**Kick-off: miniature air cylinders, sold in pairs**

A builder of small packing machines wants its own-label double-acting miniature air cylinder, made by us under contract. One unit clamps a part while the other feeds it. Each is driven and replaced separately.

**Volume and cost:** 10,000 pairs a year, at €18 a pair for parts and labour. We are a turning and milling shop without a honing machine. Tooling is capped at €12,000.

**Duty**
- Stroke 100 mm, +1/0.
- Payload 5 kg along the rod, lifted in either direction. At 5 bar the net force must be at least 1.5 times the weight.
- 500 mm/s with up to 0.7 kg, and 150 mm/s with 5 kg, stopping at both ends without outside shock absorbers.
- Supply up to 7 bar, proof pressure 12 bar. It starts unloaded at 1.5 bar.

**Room and mass**
- Each unit at most 30 mm wide, 25 mm high and 200 mm long retracted, without fittings.
- At most 250 g a pair.

**Fixed interfaces**
- Flat machine plate, 10 mm below the rod axis and running under the whole body.
- Two M4 socket screws (ISO 4762), 16 mm apart across the axis, put in from above with their heads sunk.
- Two M5 air fittings with 4 mm studs, facing away from the plate.
- M5 male rod end that grips a 5 mm bracket between two nuts.
- The customer's strap-on reed switches must read the end positions. They need 7 mT at 3 mm off the body.

**Environment:** indoors, dry, 5 to 60 °C, wiped with mild cleaner. Air is filtered to 40 microns, with no lubricator.

**Service:** no repair in the field. A unit is swapped whole by undoing its screws, fittings and bracket.

The machine supplies valves and throttles, guides the load sideways, and holds a raised load when the air is off.

**Design reasoning**

## What the load asks of the air

Lifting 5 kg takes 49 N, so the brief wants 74 N net at 5 bar, in the weaker direction too. The M5 rod end suggests a 5 mm rod, which takes area from the retracting side.

| Bore | Force at 5 bar, out / in | Result |
|---|---|---|
| 12 mm | 57 / 47 N | Too weak |
| 16 mm | 101 / 91 N | Chosen |
| 20 mm | 157 / 147 N | With a 0.6 mm wall its radius is 10.6 mm, so it hits the plate 10 mm below the axis |

I estimate seal friction at 6 N. That leaves 85 N retracting, or 1.7 times the weight. At 7 bar the rod pushes with 141 N.

## Stopping without shock absorbers

The fast case carries ½ × 0.7 kg × (0.5 m/s)² = 0.088 J. The heavy case carries 0.056 J. A rubber-like ring in each cover can take this.

I take the ring's stiffness as 1,000 N/mm, still to be measured. With 141 N of air and 7 N of weight behind the fast load, ½kx² = 0.088 J + 148 N × x gives x = 0.59 mm and 590 N. The heavy case, going down with 190 N behind it, gives about 575 N by the same sum. The ring stands 1 mm proud, so 0.4 mm remains before metal meets metal.

I size the piston joint for the full 590 N, though the air's share acts on the piston and doesn't pass through the joint. At the rear stop the air pushes less, and the same sum gives about 570 N, which tries to pull the body apart.

## Holding the body together

| Choice | Taken | Alternative and why it loses |
|---|---|---|
| Barrel to covers | Barrel ends rolled into grooves | A 1 mm pitch thread is 0.6 mm deep, the whole wall. Tie rods add parts and width |
| Piston to rod | Riveted stud | A screwed joint needs torque control and locking |
| End stop | Moulded bumpers | Air cushions need needle screws and seals in short covers |
| Mount | Front cover is the mounting block | A separate bracket adds a part and a joint |
| Front cover blank | Extruded bar | A die-casting tool would take much of the €12,000 and still leave the bores to machine |

The cost aim decides the first two rows: no screws, threads or adhesive in either joint. The price is a body that can't be opened, which the service rule allows.

The barrel is stainless 304 tube, 17.2 × 0.6 mm, 125.5 mm long. It is bought with a finished bore because we can't hone. Carbon steel would shunt the magnet's field away from the switches. At 12 bar the hoop stress is 1.2 × 16 / (2 × 0.6) = 16 MPa, so dents and rolling matter more than pressure.

Each end is rolled 0.5 mm inward. The shoulder it grips covers π/4 × (15.95² − 15²) = 23 mm², so 570 N gives 25 MPa. The sloping shoulder also tries to open the lip, at every rear stop, which needs a pull test and an endurance test.

## Fitting a rod guide between two screws

The front block is 25.5 × 20 × 20.5 mm. Its 4.5 mm screw holes are 16 mm apart and straddle a 9 mm bush, which leaves 1.25 mm of metal on each side. The 8 mm counterbores leave 0.75 mm to the block's sides, and 0.45 mm at their chamfered rims, so the block can't get much narrower.

The bore only narrows toward the front: 9.3 mm air gallery, 9 mm bush seat, 8 mm seal recess. The U-cup goes straight in from behind, and the bush then closes its recess.

The front port opens into the gallery behind the bush. At the rear, a 2 mm duct joins the port to the piston. At 500 mm/s the air in it moves at 201 × 0.5 / 3.14 = 32 m/s.

The rear cover is a 20 mm round with four flats 18.3 mm apart. The lower flat clears the plate by 0.85 mm; an uncut round would touch it.

## Rod and piston

The rod is stainless 304 with a 4.97 mm shank. Fully out, with its tip free sideways, it is 125 mm long from the bush. If the bush held it rigidly, it would buckle at π² × 193,000 × 30 / (2 × 125)² = 910 N. The real bearings give a little, but the thrust is only 141 N.

The shank centres the piston in a 5 mm deep pilot. A 2.95 mm stud passes through and is riveted over a washer. At 590 N the stud carries 590 / 6.8 = 86 MPa, and the rod's shoulder presses on the piston with 590 / 8.1 = 73 MPa. Both are below yield, about 205 MPa for annealed 304 and 275 MPa for the piston. Fatigue at the stud's sharp root is still to be worked out.

The 11 mm piston carries a seal, a magnet and, at the rear, an acetal wear ring. The ring holds the aluminium off the barrel.

## Materials and processes

| Piece | Material | Process and what it asks |
|---|---|---|
| Rod cover | Aluminium 6061-T6, anodised | Sawn bar; coaxial seats turned in one chucking; holes milled |
| Rear cover | Aluminium 6061-T6, anodised | Turned; flats and port milled |
| Barrel | Stainless 304 | Sawn tube, mouths chamfered, ends rolled at assembly |
| Piston rod | Stainless 304 | Ends turned, shank ground, stud riveted |
| Piston | Aluminium 6061-T6 | Turned in two chuckings |
| Bumper | TPU, 95 Shore A | Injection moulded with drafted walls |
| Wear ring | Acetal | Injection moulded, split |
| Bush, seals, O-rings, magnet, washer, nuts | Bronze, nitrile, bonded magnet, steel | Bought |

The two mouldings are small and simple, but the tooling cap must also cover the rolling and riveting tools.

## Closing it once

1. Press the rod seal and then the bush into the rod cover. Add its bumper and O-ring.
2. Pass the rod through from the front, plain stud first. A 15° cone opens the seal lip, and the thread never enters the cover.
3. Fit the piston with its rings, then the gasket and washer, and rivet the stud.
4. Rest the piston on the front bumper and slide the barrel over it. The wear ring centres the 16.8 mm mouth over the 16.6 mm seal.
5. Insert the rear cover with its bumper and O-ring, aligned by its flats. Roll both barrel ends.
6. Leak-test, then run on the nuts.

Bore, rod and seals are greased for life. There is no wiring. Hoses end at the two M5 fittings.

## Check against the brief

| Target | Verdict |
|---|---|
| Stroke 100 mm, +1/0 | To be tested: 100.5 nominal, about 100.8 with both bumpers pressed at 7 bar; the length tolerances must be added up against the 0.2 mm left |
| 1.5 times 5 kg at 5 bar | Met by calculation: 1.7 retracting; friction to be measured |
| 500 mm/s with 0.7 kg, 150 mm/s with 5 kg | To be tested: depends on bumper stiffness, lowest at 60 °C; at 5 °C it is highest and may lift the stop force above 590 N, so the joints must be recalculated with the measured value |
| 7 bar supply, 12 bar proof | To be tested: barrel at 16 MPa; rolled joints need the pull and endurance tests |
| Start at 1.5 bar | To be tested: 27 N available retracting against about 6 N |
| 30 × 25 × 200 mm | Met: 25.5 × 20 × 175.5 mm |
| 250 g a pair | Met by estimate: 200 g |
| Plate and M4 screws | Met: axis at 10 mm; 4 mm heads in 5 mm counterbores |
| M5 fittings | Met: 5 mm of full thread for 4 mm studs, both ports facing away from the plate |
| 5 mm bracket | Met: 15 mm of thread, less two 4 mm nuts and a 0.7 mm chamfer, leaves 6.3 mm |
| 7 mT at 3 mm | To be tested: estimated 12 mT |
| Environment, no lubricator | To be tested for wear, with the cleaner and at both temperatures |
| Whole-unit swap | Met: two screws, two fittings and the bracket; the strapped switches move to the new unit |
| €18 a pair | Not costed; rolled joints, riveted piston and ready-finished tube serve it, but parts and labour for 20,000 cylinders a year are still to be added up |
| €12,000 tooling | Not costed; bar-stock covers and two small mouldings serve it, but all tools need quotes before release |

Weak spots that remain:
- I limit each stop to 0.09 J of payload energy. With 5 kg that means at most 190 mm/s, and going down at 7 bar such a stop would reach about 650 N, above the 590 N I size for. The throttles must therefore hold 5 kg to the brief's 150 mm/s.
- The rod has a seal but no separate wiper, which suits clean indoor use only. Whether seal and grease withstand the mild cleaner is to be tested; if not, the rod cover needs a wiper.
- The barrel clears the plate by 1.4 mm, so switch straps must be thinner. This stays open until the customer tells us their thickness.
- At full stroke the bearings are only 28 mm apart. The wear ring's 0.1 mm of side play becomes about 0.45 mm at the tip, so the outside guide is essential.

design.py (build123d, millimetres) builds the pieces and their assembly, and ends with product, the parts list, where each made piece names the folder of its shop programs. Its other words: bodies: what moves as one, the first standing still; joins: how the copies of a body hold; joints: a tree, each at 0 in the pose drawn; flexible: thin and springy; stops: copies that meet at the end of a range; order: each copy with the way it comes from, and how far; show: about six seconds of the product at work; stands: false if it is held, hung or bolted down; mounted: what a wall, door or bench holds; set: formed after fitting; yearly: how many are made in a year; spec: the ratings, loads, sizes and flows of such a product; turn: leaves its place by turning; drives: what moves each axis; tools: tool points with their payload.

FILE: design.py
"""Every piece is built about its own z axis. In a cylinder, z runs from the block's front face to the rear and the ports face +y."""
from math import cos, hypot, pi, radians, tan

from build123d import *


BORE, STROKE = 16, 100
OVERTRAVEL = 0.5  # middle of the stroke's tolerance, +1/0
LEAD_IN = 0.3  # chamfer on mouths and ends
DRILL_POINT = 140  # degrees

# Rod cover
BLOCK_W, BLOCK_H, BLOCK_L = 25.5, 20, 20.5
BLOCK_EDGE_R = 0.3
BLOCK_CORNER = 0.5  # turned chamfer that clips the eight corners
BOLT_PITCH, BOLT_Z = 16, 8.5
BOLT_D = 4.5  # ISO 273 medium, M4
CBORE_D, CBORE_DEPTH = 8, 5  # for an ISO 4762 M4 head; the floor keeps the drill's cone
NOSE_D, NOSE_BREAK = 5.3, 0.15
NOSE_WALL = 1.5  # backs the rod seal's heel
GALLERY_D = 9.3  # air passage round the rod; seal and bush pass it without touching
GLAND_D, GLAND_W = 8, 2.7  # the rod seal's recess, open until the bush closes it
GLAND_MOUTH_D = 8.3  # as wide as the seal's free lip
SEAT_LEAD = 0.5  # length of the bush seat's lead-in

# Ports: M5 x 0.8 (ISO 261) with a flat gasket seat
PORT_D, PORT_PITCH, PORT_CORE_D = 5, 0.8, 4.2
PORT_THREAD_L = 5  # full thread, for a fitting's stud of 4
PORT_TAP_L = PORT_THREAD_L + 3 * PORT_PITCH  # with the tap's lead
REAR_PORT_DEPTH = 10.5  # core hole, past the duct; the front one runs into the gallery
PORT_MOUTH_D = 5.5
FRONT_PORT_Z = 16
REAR_PORT_FROM_END = 5

# Rear cover
REAR_D, REAR_FLATS, REAR_L = 20, 18.3, 9.5
REAR_CHAMFER = 0.5
REAR_BEVEL = 1.2  # from the corners down to the barrel
DUCT_D = 2  # axial air hole from the port to the piston

# Spigot of both covers, from the shoulder
SPIGOT_D, SPIGOT_L = BORE - 0.05, 6
SPIGOT_LEAD = 0.6
CRIMP_FLAT, CRIMP_RAMP = 1, 0.7
CRIMP_DEPTH = 0.5
ORING_ID, ORING_CORD = 14, 1
ORING_GROOVE_D, ORING_GROOVE_W, ORING_GROOVE_Z = 14.5, 1.4, 2.4  # 24% squeeze

# Barrel: precision-drawn cylinder tube, bore H9 and Ra 0.4 as bought
BARREL_D = 17.2
BARREL_LEAD, BARREL_LEAD_L = 0.4, 0.9  # a mouth of 16.8 takes the fitted piston seal (16.6) and O-rings (16.5)

# Bumper, and its seat in the spigot
BUMPER_D, BUMPER_BORE, BUMPER_H = 12.2, 9.6, 2.6
BEAD_D, BEAD_H = 13.2, 0.8  # snaps into the seat's undercut
SEAT_PLAY = 0.2  # room for the moulding's tolerance
BUMPER_PROUD = 1
NOTCHES, NOTCH_W, NOTCH_DEPTH = 4, 1.6, 0.8  # let air onto the whole piston at rest
DRAFT = 1  # degrees

# Bush and rod seal
BUSH_D, BUSH_L, BUSH_CHAMFER = 9, 8, 0.15  # ISO 2795
BUSH_PRESS = 0.03  # s7 in an H7 seat; pressed on a mandrel that leaves the bore at 5 H7
CUP_H, CUP_HEEL, CUP_LIP = 2.3, 1, 0.5
CUP_SQUEEZE = 0.15  # each lip is bent in by so much

# Piston and its rings
PISTON_D = BORE - 0.5
FRONT_LAND, SEAL_LAND, WEAR_LAND = 1.4, 1, 0.8  # the front one strikes the bumper
SEAL_GROOVE_W, SEAL_ROOT_D = 2.5, 9  # housing of a Z-type piston seal, 16 x 9 x 2.5
SEAL_W, SEAL_WAIST = 2.1, 1.3
SEAL_SQUEEZE = 0.15  # on each bead, 8% in all: a sliding air seal
MAGNET_GROOVE_W, MAGNET_ROOT_D = 2.2, 9
MAGNET_D, MAGNET_W, MAGNET_SLIT = 15, 2, 0.3
WEAR_GROOVE_W, WEAR_ROOT_D = 2.3, 13.8
WEAR_D, WEAR_W, WEAR_GAP = BORE - 0.2, 2.1, 1

# Piston joint: the rod's stud is riveted over a washer, which shuts the gasket in
PILOT_L = 5  # the rod's shank centres the piston
STUD_HOLE_D, STUD_HOLE_BREAK = 3, 0.15
STUD_D, STUD_CHAMFER = STUD_HOLE_D - 0.05, 0.4
RIVET_D, RIVET_H, RIVET_R = 4.6, 1, 0.5
GASKET_ID = 2.8  # O-ring
GASKET_SEAT_D, GASKET_SEAT_L = 4.5, 1.4  # 22% squeeze
WASHER_BORE, WASHER_D, WASHER_T = 3.2, 9, 1  # DIN 7349 M3
WASHER_SEAT_D = WASHER_D + 0.2

# Piston rod: M5 x 0.8 (ISO 261) at the tip
ROD_D, ROD_PITCH = 5, 0.8
SHANK_D = ROD_D - 0.03  # e8 in the bush
ROD_OUT, ROD_THREAD_L = 20, 15
NECK_D, NECK_L, NECK_TAPER = 4, 0.5, 1
THREAD_CHAMFER = 0.5
TIP_CHAMFER = 0.7
SHOULDER_D, SHOULDER_LEAD = 4.6, 0.7  # a 15 degree cone that starts under the rod seal's lip

# Rod nuts: DIN 934 M5
NUT_FLATS, NUT_H = 8, 4

# The pair side by side; each nut as (distance from the block, turn). The nuts come run on; the user locks them on the load.
PAIR_PITCH, PAIR_SPLAY = 38.6, 0.7
LEFT_NUTS = [(4.5, 0), (4.5 + NUT_H, 30)]
RIGHT_NUTS = [(6.8, 30), (11.8, 20)]

# Places along a cylinder, rod retracted
BLOCK_DIAGONAL = hypot(BLOCK_W - 2 * BLOCK_EDGE_R, BLOCK_H - 2 * BLOCK_EDGE_R) + 2 * BLOCK_EDGE_R
CRIMP_D = BORE - 2 * CRIMP_DEPTH
CBORE_POINT = CBORE_D / 2 / tan(radians(DRILL_POINT / 2))
REAR_PORT_Z = REAR_PORT_FROM_END - REAR_L  # from the rear cover's shoulder
BUMPER_TAPER = 2 * (BUMPER_H - BEAD_H) * tan(radians(DRAFT))
SEAT_DEPTH = BUMPER_H - BUMPER_PROUD
SEAT_D, UNDERCUT_D, UNDERCUT_W = BUMPER_D + SEAT_PLAY, BEAD_D + SEAT_PLAY, BEAD_H + SEAT_PLAY
BUSH_Z = NOSE_WALL + GLAND_W
GALLERY_Z = BUSH_Z + BUSH_L + SEAT_LEAD
SEAL_GROOVE_Z = FRONT_LAND
MAGNET_GROOVE_Z = SEAL_GROOVE_Z + SEAL_GROOVE_W + SEAL_LAND
WEAR_GROOVE_Z = MAGNET_GROOVE_Z + MAGNET_GROOVE_W + WEAR_LAND
PISTON_L = WEAR_GROOVE_Z + WEAR_GROOVE_W + WEAR_LAND
PISTON_GROOVES = [(SEAL_GROOVE_Z, SEAL_GROOVE_W, SEAL_ROOT_D), (MAGNET_GROOVE_Z, MAGNET_GROOVE_W, MAGNET_ROOT_D),
                  (WEAR_GROOVE_Z, WEAR_GROOVE_W, WEAR_ROOT_D)]
WASHER_Z = PISTON_L - WASHER_T
GASKET_SEAT_Z = WASHER_Z - GASKET_SEAT_L
TRAVEL = STROKE + OVERTRAVEL
BARREL_L = 2 * (SPIGOT_L + BUMPER_PROUD) + PISTON_L + TRAVEL
REAR_Z = BLOCK_L + BARREL_L
PISTON_Z = BLOCK_L + SPIGOT_L + BUMPER_PROUD + TRAVEL
SHANK_FROM = ROD_THREAD_L + THREAD_CHAMFER + NECK_L + NECK_TAPER  # from the rod's tip
SHANK_TO = ROD_OUT + PISTON_Z + PILOT_L
RIVET_Z = ROD_OUT + PISTON_Z + PISTON_L
RIVET_TAIL = round(RIVET_H * (RIVET_D / STUD_D) ** 2, 1)  # the length of stud that makes the head


def half_section(points):
    """A sketch to revolve about z, from (diameter, z) corners."""
    with BuildSketch(Plane.XZ) as section:
        with BuildLine():
            Polyline([(d / 2, z) for d, z in points], close=True)
        make_face()
    return section.sketch


def ring_section(inner_d, outer_d, z, width):
    return half_section([(inner_d, z), (outer_d, z), (outer_d, z + width), (inner_d, z + width)])


def spigot_section(shoulder):
    """The spigot, with the groove that the barrel is rolled into."""
    corners = [(0, 0), (CRIMP_D, 0), (CRIMP_D, CRIMP_FLAT), (SPIGOT_D, CRIMP_FLAT + CRIMP_RAMP),
               (SPIGOT_D, SPIGOT_L - SPIGOT_LEAD), (SPIGOT_D - 2 * LEAD_IN, SPIGOT_L), (0, SPIGOT_L)]
    return half_section([(d, shoulder + z) for d, z in corners])


def bumper_seat_section(face):
    """The undercut recess in a spigot's face."""
    floor = face - SEAT_DEPTH
    return half_section([(0, floor), (UNDERCUT_D, floor), (UNDERCUT_D, floor + UNDERCUT_W), (SEAT_D, floor + UNDERCUT_W),
                         (SEAT_D, face - LEAD_IN), (SEAT_D + 2 * LEAD_IN, face), (0, face)])


def port_section(height, z, depth):
    """A port in the face y = height, with its core hole down to depth."""
    corners = [(0, 0), (PORT_MOUTH_D, 0), (PORT_D, (PORT_MOUTH_D - PORT_D) / 2), (PORT_D, PORT_TAP_L),
               (PORT_CORE_D, PORT_TAP_L), (PORT_CORE_D, depth), (0, depth)]
    return Plane((0, height, z), x_dir=(1, 0, 0), z_dir=(0, -1, 0)) * half_section(corners)


def stepped_bore():
    """(diameter, z) corners of the rod cover's bore, which only narrows toward the front: air gallery, bush seat, seal recess."""
    floor = BLOCK_L + SPIGOT_L - SEAT_DEPTH
    return [(GALLERY_D + 2 * LEAD_IN, floor), (GALLERY_D, floor - LEAD_IN), (GALLERY_D, GALLERY_Z),
            (BUSH_D, GALLERY_Z - SEAT_LEAD), (BUSH_D, BUSH_Z),
            (GLAND_MOUTH_D, BUSH_Z), (GLAND_D, BUSH_Z - LEAD_IN), (GLAND_D, NOSE_WALL)]


def make_rod_cover():
    """Origin: middle of the front face."""
    face = BLOCK_L + SPIGOT_L
    with BuildPart() as cover:
        with BuildSketch():
            RectangleRounded(BLOCK_W, BLOCK_H, BLOCK_EDGE_R)
        extrude(amount=BLOCK_L)
        inner, outer = BLOCK_DIAGONAL - 2 * BLOCK_CORNER, BLOCK_DIAGONAL + 2 * BLOCK_CORNER
        for z, inward in ((0, 1), (BLOCK_L, -1)):
            revolve(half_section([(inner, z), (outer, z), (outer, z + inward * 2 * BLOCK_CORNER)]), Axis.Z, mode=Mode.SUBTRACT)
        revolve(spigot_section(BLOCK_L), Axis.Z)
        revolve(ring_section(ORING_GROOVE_D, BORE, BLOCK_L + ORING_GROOVE_Z, ORING_GROOVE_W), Axis.Z, mode=Mode.SUBTRACT)
        revolve(bumper_seat_section(face), Axis.Z, mode=Mode.SUBTRACT)
        # Stepped bore and rod hole
        revolve(half_section([(0, face), *stepped_bore(), (NOSE_D, NOSE_WALL), (NOSE_D, NOSE_BREAK), (NOSE_D + 2 * NOSE_BREAK, 0), (0, 0)]),
                Axis.Z, mode=Mode.SUBTRACT)
        revolve(port_section(BLOCK_H / 2, FRONT_PORT_Z, BLOCK_H / 2), Axis((0, 0, FRONT_PORT_Z), (0, 1, 0)), mode=Mode.SUBTRACT)
        # Bolt holes, chamfered on both faces
        with Locations(Plane((0, BLOCK_H / 2, BOLT_Z), x_dir=(1, 0, 0), z_dir=(0, 1, 0))):
            with GridLocations(BOLT_PITCH, 0, 2, 1):
                CounterBoreHole(BOLT_D / 2, CBORE_D / 2, CBORE_DEPTH)
        rims = cover.edges(Select.LAST).filter_by(GeomType.CIRCLE).group_by(Axis.Y)
        chamfer(rims[0] + rims[-1], LEAD_IN)
        with Locations(Plane((0, BLOCK_H / 2 - CBORE_DEPTH, BOLT_Z), x_dir=(1, 0, 0), z_dir=(0, -1, 0))):
            with GridLocations(BOLT_PITCH, 0, 2, 1):
                Cone(CBORE_D / 2, 0, CBORE_POINT, align=(Align.CENTER, Align.CENTER, Align.MIN), mode=Mode.SUBTRACT)
    return cover.part


def make_rear_cover():
    """Origin: middle of the shoulder; the spigot points to +z."""
    with BuildPart() as cover:
        with BuildSketch():
            Circle(REAR_D / 2)
        extrude(amount=-REAR_L)
        chamfer(cover.edges().sort_by(Axis.Z)[0], REAR_CHAMFER)
        chamfer(cover.edges().sort_by(Axis.Z)[-1], REAR_BEVEL)
        with BuildSketch():
            Rectangle(REAR_FLATS, REAR_FLATS)
        extrude(amount=-REAR_L, mode=Mode.INTERSECT)
        revolve(spigot_section(0), Axis.Z)
        revolve(ring_section(ORING_GROOVE_D, BORE, ORING_GROOVE_Z, ORING_GROOVE_W), Axis.Z, mode=Mode.SUBTRACT)
        revolve(bumper_seat_section(SPIGOT_L), Axis.Z, mode=Mode.SUBTRACT)
        revolve(port_section(REAR_FLATS / 2, REAR_PORT_Z, REAR_PORT_DEPTH), Axis((0, 0, REAR_PORT_Z), (0, 1, 0)), mode=Mode.SUBTRACT)
        with BuildSketch(Plane.XY.offset(SPIGOT_L)):
            Circle(DUCT_D / 2)
        extrude(amount=REAR_PORT_Z - SPIGOT_L, mode=Mode.SUBTRACT)
    return cover.part


def make_barrel(rolled=CRIMP_DEPTH):
    """Origin: the front end. Both ends are rolled down by `rolled` once the covers are in."""
    neck, ramp_end = 2 * rolled, CRIMP_FLAT + CRIMP_RAMP
    end = [(BORE, ramp_end), (BORE - neck, CRIMP_FLAT), (BORE - neck, BARREL_LEAD_L), (BORE - neck + 2 * BARREL_LEAD, 0),
           (BARREL_D - neck, 0), (BARREL_D - neck, CRIMP_FLAT), (BARREL_D, ramp_end)]
    with BuildPart() as barrel:
        revolve(half_section(end + [(d, BARREL_L - z) for d, z in reversed(end)]), Axis.Z)
    return barrel.part


def make_piston_rod(riveted=True):
    """Origin: the tip. The stud's tail is riveted down once the piston is on."""
    neck = ROD_THREAD_L + THREAD_CHAMFER
    with BuildPart() as rod:
        # Threaded end and neck
        revolve(half_section([(0, 0), (ROD_D - 2 * TIP_CHAMFER, 0), (ROD_D, TIP_CHAMFER), (ROD_D, ROD_THREAD_L), (NECK_D, neck),
                              (NECK_D, neck + NECK_L), (SHANK_D, SHANK_FROM), (0, SHANK_FROM)]), Axis.Z)
        # Ground shank, with the cone that leads it through the rod seal
        revolve(half_section([(0, SHANK_FROM), (SHANK_D, SHANK_FROM), (SHANK_D, SHANK_TO - SHOULDER_LEAD), (SHOULDER_D, SHANK_TO),
                              (0, SHANK_TO)]), Axis.Z)
        # Stud for the piston, and its head or tail
        with BuildSketch(Plane.XY.offset(SHANK_TO)):
            Circle(STUD_D / 2)
        extrude(amount=RIVET_Z - SHANK_TO)
        with BuildSketch(Plane.XY.offset(RIVET_Z)):
            Circle((RIVET_D if riveted else STUD_D) / 2)
        if riveted:
            extrude(amount=RIVET_H)
            fillet(rod.edges().sort_by(Axis.Z)[-1], RIVET_R)
        else:
            extrude(amount=RIVET_TAIL)
            chamfer(rod.edges().sort_by(Axis.Z)[-1], STUD_CHAMFER)
    return rod.part


def make_piston():
    """Origin: middle of the rod-side face. Grooves from there: seal, magnet, wear ring."""
    with BuildPart() as piston:
        with BuildSketch():
            Circle(PISTON_D / 2)
        extrude(amount=PISTON_L)
        # Pilot for the rod in front, washer seat behind
        with Locations(Plane.YX):
            CounterBoreHole(STUD_HOLE_D / 2, ROD_D / 2, PILOT_L)
        with Locations((0, 0, PISTON_L)):
            Hole(WASHER_SEAT_D / 2, WASHER_T)
        rims = piston.edges().filter_by(GeomType.CIRCLE).group_by(Axis.Z)
        chamfer(rims[0] + rims[-1], LEAD_IN)
        # Room for the stud's root, and the gasket's seat
        revolve(half_section([(0, PILOT_L), (STUD_HOLE_D + 2 * STUD_HOLE_BREAK, PILOT_L), (STUD_HOLE_D, PILOT_L + STUD_HOLE_BREAK),
                              (STUD_HOLE_D, GASKET_SEAT_Z), (GASKET_SEAT_D, GASKET_SEAT_Z), (GASKET_SEAT_D, WASHER_Z - LEAD_IN),
                              (GASKET_SEAT_D + 2 * LEAD_IN, WASHER_Z), (0, WASHER_Z)]), Axis.Z, mode=Mode.SUBTRACT)
        for z, width, root_d in PISTON_GROOVES:
            revolve(ring_section(root_d, BORE, z, width), Axis.Z, mode=Mode.SUBTRACT)
    return piston.part


def make_rivet_washer():
    with BuildPart() as washer:
        revolve(ring_section(WASHER_BORE, WASHER_D, 0, WASHER_T), Axis.Z)
    return washer.part


def make_bumper():
    """Origin: middle of the back, which lies on the seat's floor."""
    with BuildPart() as bumper:
        revolve(half_section([(BUMPER_BORE, 0), (BEAD_D - 2 * LEAD_IN, 0), (BEAD_D, BEAD_H / 2), (BEAD_D, BEAD_H), (BUMPER_D, BEAD_H),
                              (BUMPER_D - BUMPER_TAPER, BUMPER_H), (BUMPER_BORE - BUMPER_TAPER, BUMPER_H)]), Axis.Z)
        with BuildSketch(Plane.XY.offset(BUMPER_H)):
            with PolarLocations((BUMPER_D + BUMPER_BORE) / 4, NOTCHES, 45):
                Rectangle(BUMPER_D - BUMPER_BORE, NOTCH_W)
        extrude(amount=-NOTCH_DEPTH, taper=DRAFT, mode=Mode.SUBTRACT)
    return bumper.part


def make_wear_ring():
    """Origin: its middle. The gap lets it spring over the piston."""
    with BuildPart() as ring:
        with BuildSketch():
            Circle(WEAR_D / 2)
            Circle(WEAR_ROOT_D / 2, mode=Mode.SUBTRACT)
            Rectangle(WEAR_D, WEAR_GAP, align=(Align.MAX, Align.CENTER), mode=Mode.SUBTRACT)
        extrude(amount=WEAR_W / 2, both=True)
    return ring.part


def make_magnet_ring():
    """Origin: its middle. Rubber-bonded and slit, so that it opens over the piston."""
    with BuildPart() as magnet:
        with BuildSketch():
            Circle(MAGNET_D / 2)
            Circle(MAGNET_ROOT_D / 2, mode=Mode.SUBTRACT)
            Rectangle(MAGNET_D, MAGNET_SLIT, align=(Align.MIN, Align.CENTER), mode=Mode.SUBTRACT)
        extrude(amount=MAGNET_W / 2, both=True)
    return magnet.part


def make_piston_seal():
    """Origin: its middle. Two sealing beads on a waist, drawn free."""
    inner, outer = SEAL_ROOT_D / 2 - SEAL_SQUEEZE, BORE / 2 + SEAL_SQUEEZE
    with BuildPart() as seal:
        with BuildSketch(Plane.XZ):
            with Locations(((inner + outer) / 2, 0)):
                SlotOverall(outer - inner, SEAL_W)
                with GridLocations(0, 2 * SEAL_WAIST, 1, 2):
                    Circle(SEAL_WAIST / 2, mode=Mode.SUBTRACT)
        revolve(axis=Axis.Z)
    return seal.part


def make_rod_seal():
    """Origin: middle of the heel. A U-cup, drawn free, lips toward +z."""
    inner, outer = ROD_D - 2 * CUP_SQUEEZE, GLAND_D + 2 * CUP_SQUEEZE
    middle, edge = (ROD_D + GLAND_D) / 2, CUP_H - CUP_LIP
    with BuildPart() as seal:
        revolve(half_section([(ROD_D, 0), (GLAND_D, 0), (GLAND_D, CUP_HEEL), (outer, edge), (GLAND_D, CUP_H), (outer - 2 * CUP_LIP, CUP_H),
                              (middle + CUP_LIP, CUP_HEEL), (middle - CUP_LIP, CUP_HEEL),
                              (inner + 2 * CUP_LIP, CUP_H), (ROD_D, CUP_H), (inner, edge), (ROD_D, CUP_HEEL)]), Axis.Z)
    return seal.part


def make_rod_bush():
    with BuildPart() as bush:
        revolve(ring_section(ROD_D, BUSH_D + BUSH_PRESS, 0, BUSH_L), Axis.Z)
        chamfer(bush.edges().filter_by(GeomType.CIRCLE), BUSH_CHAMFER)
    return bush.part


def make_o_ring():
    """Origin: its middle. Stretched onto the groove's root."""
    with BuildPart() as ring:
        Torus((ORING_GROOVE_D + ORING_CORD) / 2, ORING_CORD / 2)
    return ring.part


def make_piston_gasket():
    """Origin: its middle. Stretched onto the stud."""
    with BuildPart() as gasket:
        Torus((STUD_D + ORING_CORD) / 2, ORING_CORD / 2)
    return gasket.part


def make_rod_nut():
    corners_d = NUT_FLATS / cos(radians(30))
    bevel = (corners_d - NUT_FLATS) * tan(radians(30))
    rim_d, face_d, mouth_d = 2 * corners_d - NUT_FLATS, NUT_FLATS - LEAD_IN, ROD_D + 2 * LEAD_IN
    with BuildPart() as nut:
        with BuildSketch():
            RegularPolygon(corners_d / 2, 6)
        extrude(amount=NUT_H)
        revolve(half_section([(ROD_D, LEAD_IN), (mouth_d, 0), (face_d, 0), (rim_d, bevel), (rim_d, NUT_H - bevel),
                              (face_d, NUT_H), (mouth_d, NUT_H), (ROD_D, NUT_H - LEAD_IN)]), Axis.Z, mode=Mode.INTERSECT)
    return nut.part


# The two cylinders, and where the covers' shoulders lie in each
LEFT = Pos(0, 0, BLOCK_H / 2) * Rot(-90, 0, 0) * Rot(0, 0, 180)
RIGHT = Pos(PAIR_PITCH, 0, BLOCK_H / 2) * Rot(0, 0, -PAIR_SPLAY) * Rot(-90, 0, 0)
PAIR = (LEFT, RIGHT)
FRONT_SHOULDER = Pos(0, 0, BLOCK_L)
REAR_SHOULDER = Pos(0, 0, REAR_Z) * Rot(0, 180, 0)

if __name__ == "__main__":
    rod_cover, rear_cover, barrel, piston_rod, piston = make_rod_cover(), make_rear_cover(), make_barrel(), make_piston_rod(), make_piston()
    bumper, wear_ring, magnet_ring, piston_seal = make_bumper(), make_wear_ring(), make_magnet_ring(), make_piston_seal()
    rod_seal, rod_bush, o_ring, rod_nut = make_rod_seal(), make_rod_bush(), make_o_ring(), make_rod_nut()
    piston_gasket, rivet_washer = make_piston_gasket(), make_rivet_washer()
    shoulders = [unit * shoulder for unit in PAIR for shoulder in (FRONT_SHOULDER, REAR_SHOULDER)]
    pistons = [unit * Pos(0, 0, PISTON_Z) for unit in PAIR]
    nuts = [unit * Pos(0, 0, -gap - NUT_H) * Rot(0, 0, turn) for unit, row in zip(PAIR, (LEFT_NUTS, RIGHT_NUTS)) for gap, turn in row]
    assembly = Compound(children=[
        *[unit * rod_cover for unit in PAIR],  # Rod cover
        *[unit * FRONT_SHOULDER * barrel for unit in PAIR],  # Barrel
        *[unit * REAR_SHOULDER * rear_cover for unit in PAIR],  # Rear cover
        *[unit * Pos(0, 0, BUSH_Z) * rod_bush for unit in PAIR],  # Rod bush
        *[unit * Pos(0, 0, NOSE_WALL) * rod_seal for unit in PAIR],  # Rod seal
        *[place * Pos(0, 0, SPIGOT_L - SEAT_DEPTH) * bumper for place in shoulders],  # Bumper
        *[place * Pos(0, 0, ORING_GROOVE_Z + ORING_GROOVE_W / 2) * o_ring for place in shoulders],  # O-ring
        *[unit * Pos(0, 0, -ROD_OUT) * piston_rod for unit in PAIR],  # Piston rod
        *[place * piston for place in pistons],  # Piston
        *[place * Pos(0, 0, SEAL_GROOVE_Z + SEAL_GROOVE_W / 2) * piston_seal for place in pistons],  # Piston seal
        *[place * Pos(0, 0, MAGNET_GROOVE_Z + MAGNET_GROOVE_W / 2) * magnet_ring for place in pistons],  # Magnet ring
        *[place * Pos(0, 0, WEAR_GROOVE_Z + WEAR_GROOVE_W / 2) * wear_ring for place in pistons],  # Wear ring
        *[place * Pos(0, 0, GASKET_SEAT_Z + ORING_CORD / 2) * piston_gasket for place in pistons],  # Piston gasket
        *[place * Pos(0, 0, WASHER_Z) * rivet_washer for place in pistons],  # Rivet washer
        *[place * rod_nut for place in nuts],  # Rod nut
    ])

# Ratings
WORKING_BAR, TOP_BAR, PROOF_BAR = 5, 7, 12
RATED_N, PEAK_N = (round(bar / 10 * pi * BORE ** 2 / 4, 1) for bar in (WORKING_BAR, TOP_BAR))  # theoretical, extending; retracting gives a tenth less
SPEED = 500  # mm a second, with up to 0.7 kg; the bumpers' 0.09 J allow 190 with the full payload
PAYLOAD_KG = 5  # along the rod only; side loads need the machine's guide

UNITS = [(1, "left", LEFT), (2, "right", RIGHT)]


def point(unit, z, y=0):
    """A place in a cylinder, in the product's frame."""
    return [round(v, 4) for v in (unit * Pos(0, y, z)).position]


def way(unit, length):
    """A vector toward a cylinder's rear, or if negative toward its rod's tip."""
    return [round(length * v, 6) for v in unit.z_axis.direction]


def port_thread(height, z):
    return {"male": False, "d": PORT_D, "pitch": PORT_PITCH, "from": [0, height, z], "to": [0, height - PORT_THREAD_L, z]}


def piston_and_rod(n):
    return [f"{piece}-{n}" for piece in ("Piston rod", "Piston", "Piston seal", "Magnet ring", "Wear ring", "Piston gasket", "Rivet washer")]


def assembly_steps(n, side, unit):
    """Bore, rod, seals and O-rings are greased for life with lithium soap grease, NLGI 2, 0.3 g a cylinder."""
    front, rear = way(unit, -1), way(unit, 1)
    return [
        {"put": [f"Rod cover-{n}"], "from": [0, 0, 1], "travel": BLOCK_H},
        {"put": [f"Rod seal-{n}"], "from": rear, "travel": 30},  # packed with grease; straight in on a mandrel, heel first
        {"put": [f"Rod bush-{n}"], "from": rear, "travel": 30},  # down to its shoulder, clear of the seal's lips
        {"put": [f"Bumper-{2 * n - 1}"], "from": rear, "travel": 10},
        {"put": [f"O-ring-{2 * n - 1}"], "from": rear, "travel": 10},
        # Greased, plain stud first and the way the lip leans: the thread never enters the cover
        {"put": [f"Piston rod-{n}"], "from": front, "travel": RIVET_Z},
        {"group": f"{side} piston", "steps": [
            {"put": [f"Piston-{n}"]},
            {"put": [f"Magnet ring-{n}"], "from": rear, "travel": 15},
            {"put": [f"Piston seal-{n}"], "from": front, "travel": 15},  # into a groove packed with grease
            {"put": [f"Wear ring-{n}"], "from": rear, "travel": 15}]},
        {"put": [f"@{side} piston"], "from": rear, "travel": 20},
        {"put": [f"Piston gasket-{n}"], "from": rear, "travel": 10},
        {"put": [f"Rivet washer-{n}"], "from": rear, "travel": 10},  # then riveted orbitally: tip on an anvil, shank steadied in plastic vees
        # Bore greased, ends still straight; the piston rests on the front bumper, and the wear ring centres the mouth over the seal
        {"put": [f"Barrel-{n}"], "from": rear, "travel": BARREL_L, "aside": {copy: way(unit, -TRAVEL) for copy in piston_and_rod(n)}},
        {"group": f"{side} rear end", "steps": [
            {"put": [f"Rear cover-{n}"]},
            {"put": [f"Bumper-{2 * n}"], "from": front, "travel": 10},
            {"put": [f"O-ring-{2 * n}"], "from": front, "travel": 10}]},
        {"put": [f"@{side} rear end"], "from": rear, "travel": 15},  # clocked by its flats; then both barrel ends are rolled
        {"put": [f"Rod nut-{2 * n - 1}"], "from": front, "travel": ROD_OUT},
        {"put": [f"Rod nut-{2 * n}"], "from": front, "travel": ROD_OUT},
    ]


# There are no electrics: the machine's 5/2 valve feeds the two ports, and its reed switches sense the piston's magnet.
# The machine also guards the moving rod and holds a lifted load when the air is off. The rolled body doesn't open: it is replaced whole.
product = {
    "name": "Direct-mount miniature air cylinders, 16 x 100, a pair",
    "yearly": 10000,  # pairs: 20000 cylinders
    "pieces": {
        "Rod cover": {"folder": "rod_cover", "material": "aluminium 6061-T6", "finish": "anodised aluminium",
                      "threads": [port_thread(BLOCK_H / 2, FRONT_PORT_Z)]},
        "Barrel": {"folder": "barrel", "material": "stainless steel 304", "finish": "polished stainless steel", "set": True},
        "Rear cover": {"folder": "rear_cover", "material": "aluminium 6061-T6", "finish": "anodised aluminium",
                       "threads": [port_thread(REAR_FLATS / 2, REAR_PORT_Z)]},
        "Piston rod": {"folder": "piston_rod", "material": "stainless steel 304", "finish": "#7d7f86 steel", "set": True,
                       "threads": [{"male": True, "d": ROD_D, "pitch": ROD_PITCH, "from": [0, 0, 0], "to": [0, 0, ROD_THREAD_L]}]},
        "Piston": {"folder": "piston", "material": "aluminium 6061-T6", "finish": "aluminium"},
        "Bumper": {"folder": "bumper", "material": "TPU", "finish": "#d9b44a plastic"},  # 95 Shore A: a softer grade bottoms out
        "Wear ring": {"folder": "wear_ring", "material": "acetal (POM)", "finish": "white plastic", "flexible": True},
        "Rod bush": {"bought": "oil-filled sintered bronze bush 5 x 9 x 8", "material": "sintered bronze", "finish": "bronze", "grams": 2.3},
        "Rod seal": {"bought": "pneumatic U-cup rod seal 5 x 8 x 2.3, NBR 70", "material": "rubber NBR", "finish": "black rubber", "grams": 0.1},
        "Piston seal": {"bought": "double-acting Z-type pneumatic piston seal 16 x 9 x 2.1, NBR 70", "material": "rubber NBR",
                        "finish": "black rubber", "grams": 0.2},
        "Magnet ring": {"bought": "slit nitrile-bonded NdFeB magnet ring 15 x 9 x 2, Br 0.5 T, axially magnetised", "material": "rubber NBR",
                        "finish": "#4a3b34 plastic", "grams": 1.1},  # the rubber is filled with magnet powder
        "Piston gasket": {"bought": f"ORING {GASKET_ID}x{ORING_CORD}", "material": "rubber NBR", "finish": "black rubber"},
        "Rivet washer": {"bought": "heavy washer DIN 7349 M3, 3.2 x 9 x 1, A2", "material": "stainless steel 304", "finish": "stainless steel",
                         "grams": 0.4},
        "O-ring": {"bought": f"ORING {ORING_ID}x{ORING_CORD}", "material": "rubber NBR", "finish": "black rubber"},
        "Rod nut": {"bought": "hexagon nut DIN 934 M5, zinc plated", "material": "cold-heading steel C10C", "finish": "zinc steel", "grams": 1.1,
                    "threads": [{"male": False, "d": ROD_D, "pitch": ROD_PITCH, "from": [0, 0, 0], "to": [0, 0, NUT_H]}]},
    },
    "bodies": {
        "housings": [f"Rod cover-{n}" for n, _, _ in UNITS],  # two separate housings, both at rest
        **{f"{side} rod": [*piston_and_rod(n), f"Rod nut-{2 * n - 1}", f"Rod nut-{2 * n}"] for n, side, _ in UNITS},
    },
    "joins": [join for n, _, _ in UNITS for join in (
        [f"Barrel-{n}", f"Rod cover-{n}", "crimp"],
        [f"Barrel-{n}", f"Rear cover-{n}", "crimp"],
        [f"Rod bush-{n}", f"Rod cover-{n}", "press"],
        [f"Bumper-{2 * n - 1}", f"Rod cover-{n}", "snap"],
        [f"Bumper-{2 * n}", f"Rear cover-{n}", "snap"],
        [f"Piston rod-{n}", f"Rivet washer-{n}", "stake"],  # the piston is held between washer and shoulder
        [f"Wear ring-{n}", f"Piston-{n}", "snap"])],  # sprung into its groove, where it is free to creep round
    # Air drives the slide; the round rod spins freely and without end, given here as one turn
    "joints": [{"name": f"{side} stroke", "type": "turn-slide", "on": "housings", "moves": f"{side} rod", "at": point(unit, BUSH_Z + BUSH_L / 2),
                "axis": way(unit, -1), "range": {"slide": [0, TRAVEL], "turn": [-180, 180]}} for _, side, unit in UNITS],
    "stops": [stop for n, side, _ in UNITS for stop in (
        {"joint": f"{side} stroke.slide", "at": 0, "between": [f"Piston-{n}", f"Bumper-{2 * n}"]},
        {"joint": f"{side} stroke.slide", "at": TRAVEL, "between": [f"Piston-{n}", f"Bumper-{2 * n - 1}"]})],
    "drives": [{"joint": f"{side} stroke.slide", "by": [f"Barrel-{n}", f"Piston-{n}"], "rated": RATED_N, "peak": PEAK_N, "speed": SPEED,
                "brake": False} for n, side, _ in UNITS],
    "tools": [{"on": f"Piston rod-{n}", "at": point(unit, -ROD_OUT), "payload_kg": PAYLOAD_KG} for n, _, unit in UNITS],
    "order": [step for unit in UNITS for step in assembly_steps(*unit)],
    "show": [{"move": {"left stroke.slide": STROKE}, "seconds": 1},
             {"move": {"right stroke.slide": STROKE}, "seconds": 1},
             {"move": {"right stroke.slide": 0}, "seconds": 1},
             {"move": {"left stroke.slide": 0}, "seconds": 1},
             {"move": {"left stroke.slide": STROKE, "right stroke.slide": STROKE}, "seconds": 1},
             {"move": {"left stroke.slide": 0, "right stroke.slide": 0}, "seconds": 1}],
    "stands": False,
    "mounted": [f"Rod cover-{n}" for n, _, _ in UNITS],
    "spec": {
        "size": [PAIR_PITCH + BLOCK_W, ROD_OUT + REAR_Z + REAR_L, BLOCK_H],
        "grams": 200,
        "mates": [[f"{piece}-{n}", "M5"] for n, _, _ in UNITS for piece in ("Rod cover", "Rear cover", "Piston rod")]
                 + [[f"Rod cover-{n}", f"holes {BOLT_PITCH}"] for n, _, _ in UNITS],
        "loads": [load for n, _, unit in UNITS for load in (
            {"in": f"Barrel-{n}", "bar": PROOF_BAR},
            {"on": f"Piston rod-{n}", "newtons": PEAK_N, "way": way(unit, 1), "at": point(unit, -ROD_OUT)})],
        "flows": [flow for _, _, unit in UNITS for flow in (
            {"of": "air", "bar": TOP_BAR, "in": point(unit, FRONT_PORT_Z, BLOCK_H / 2 - 1), "out": point(unit, PISTON_Z - 1, BORE / 3), "bore": 1},
            {"of": "air", "bar": TOP_BAR, "in": point(unit, REAR_Z + REAR_L - REAR_PORT_FROM_END, REAR_FLATS / 2 - 1),
             "out": point(unit, REAR_Z - SPIGOT_L, (RIVET_D + BUMPER_BORE) / 4), "bore": 1})],
    },
}
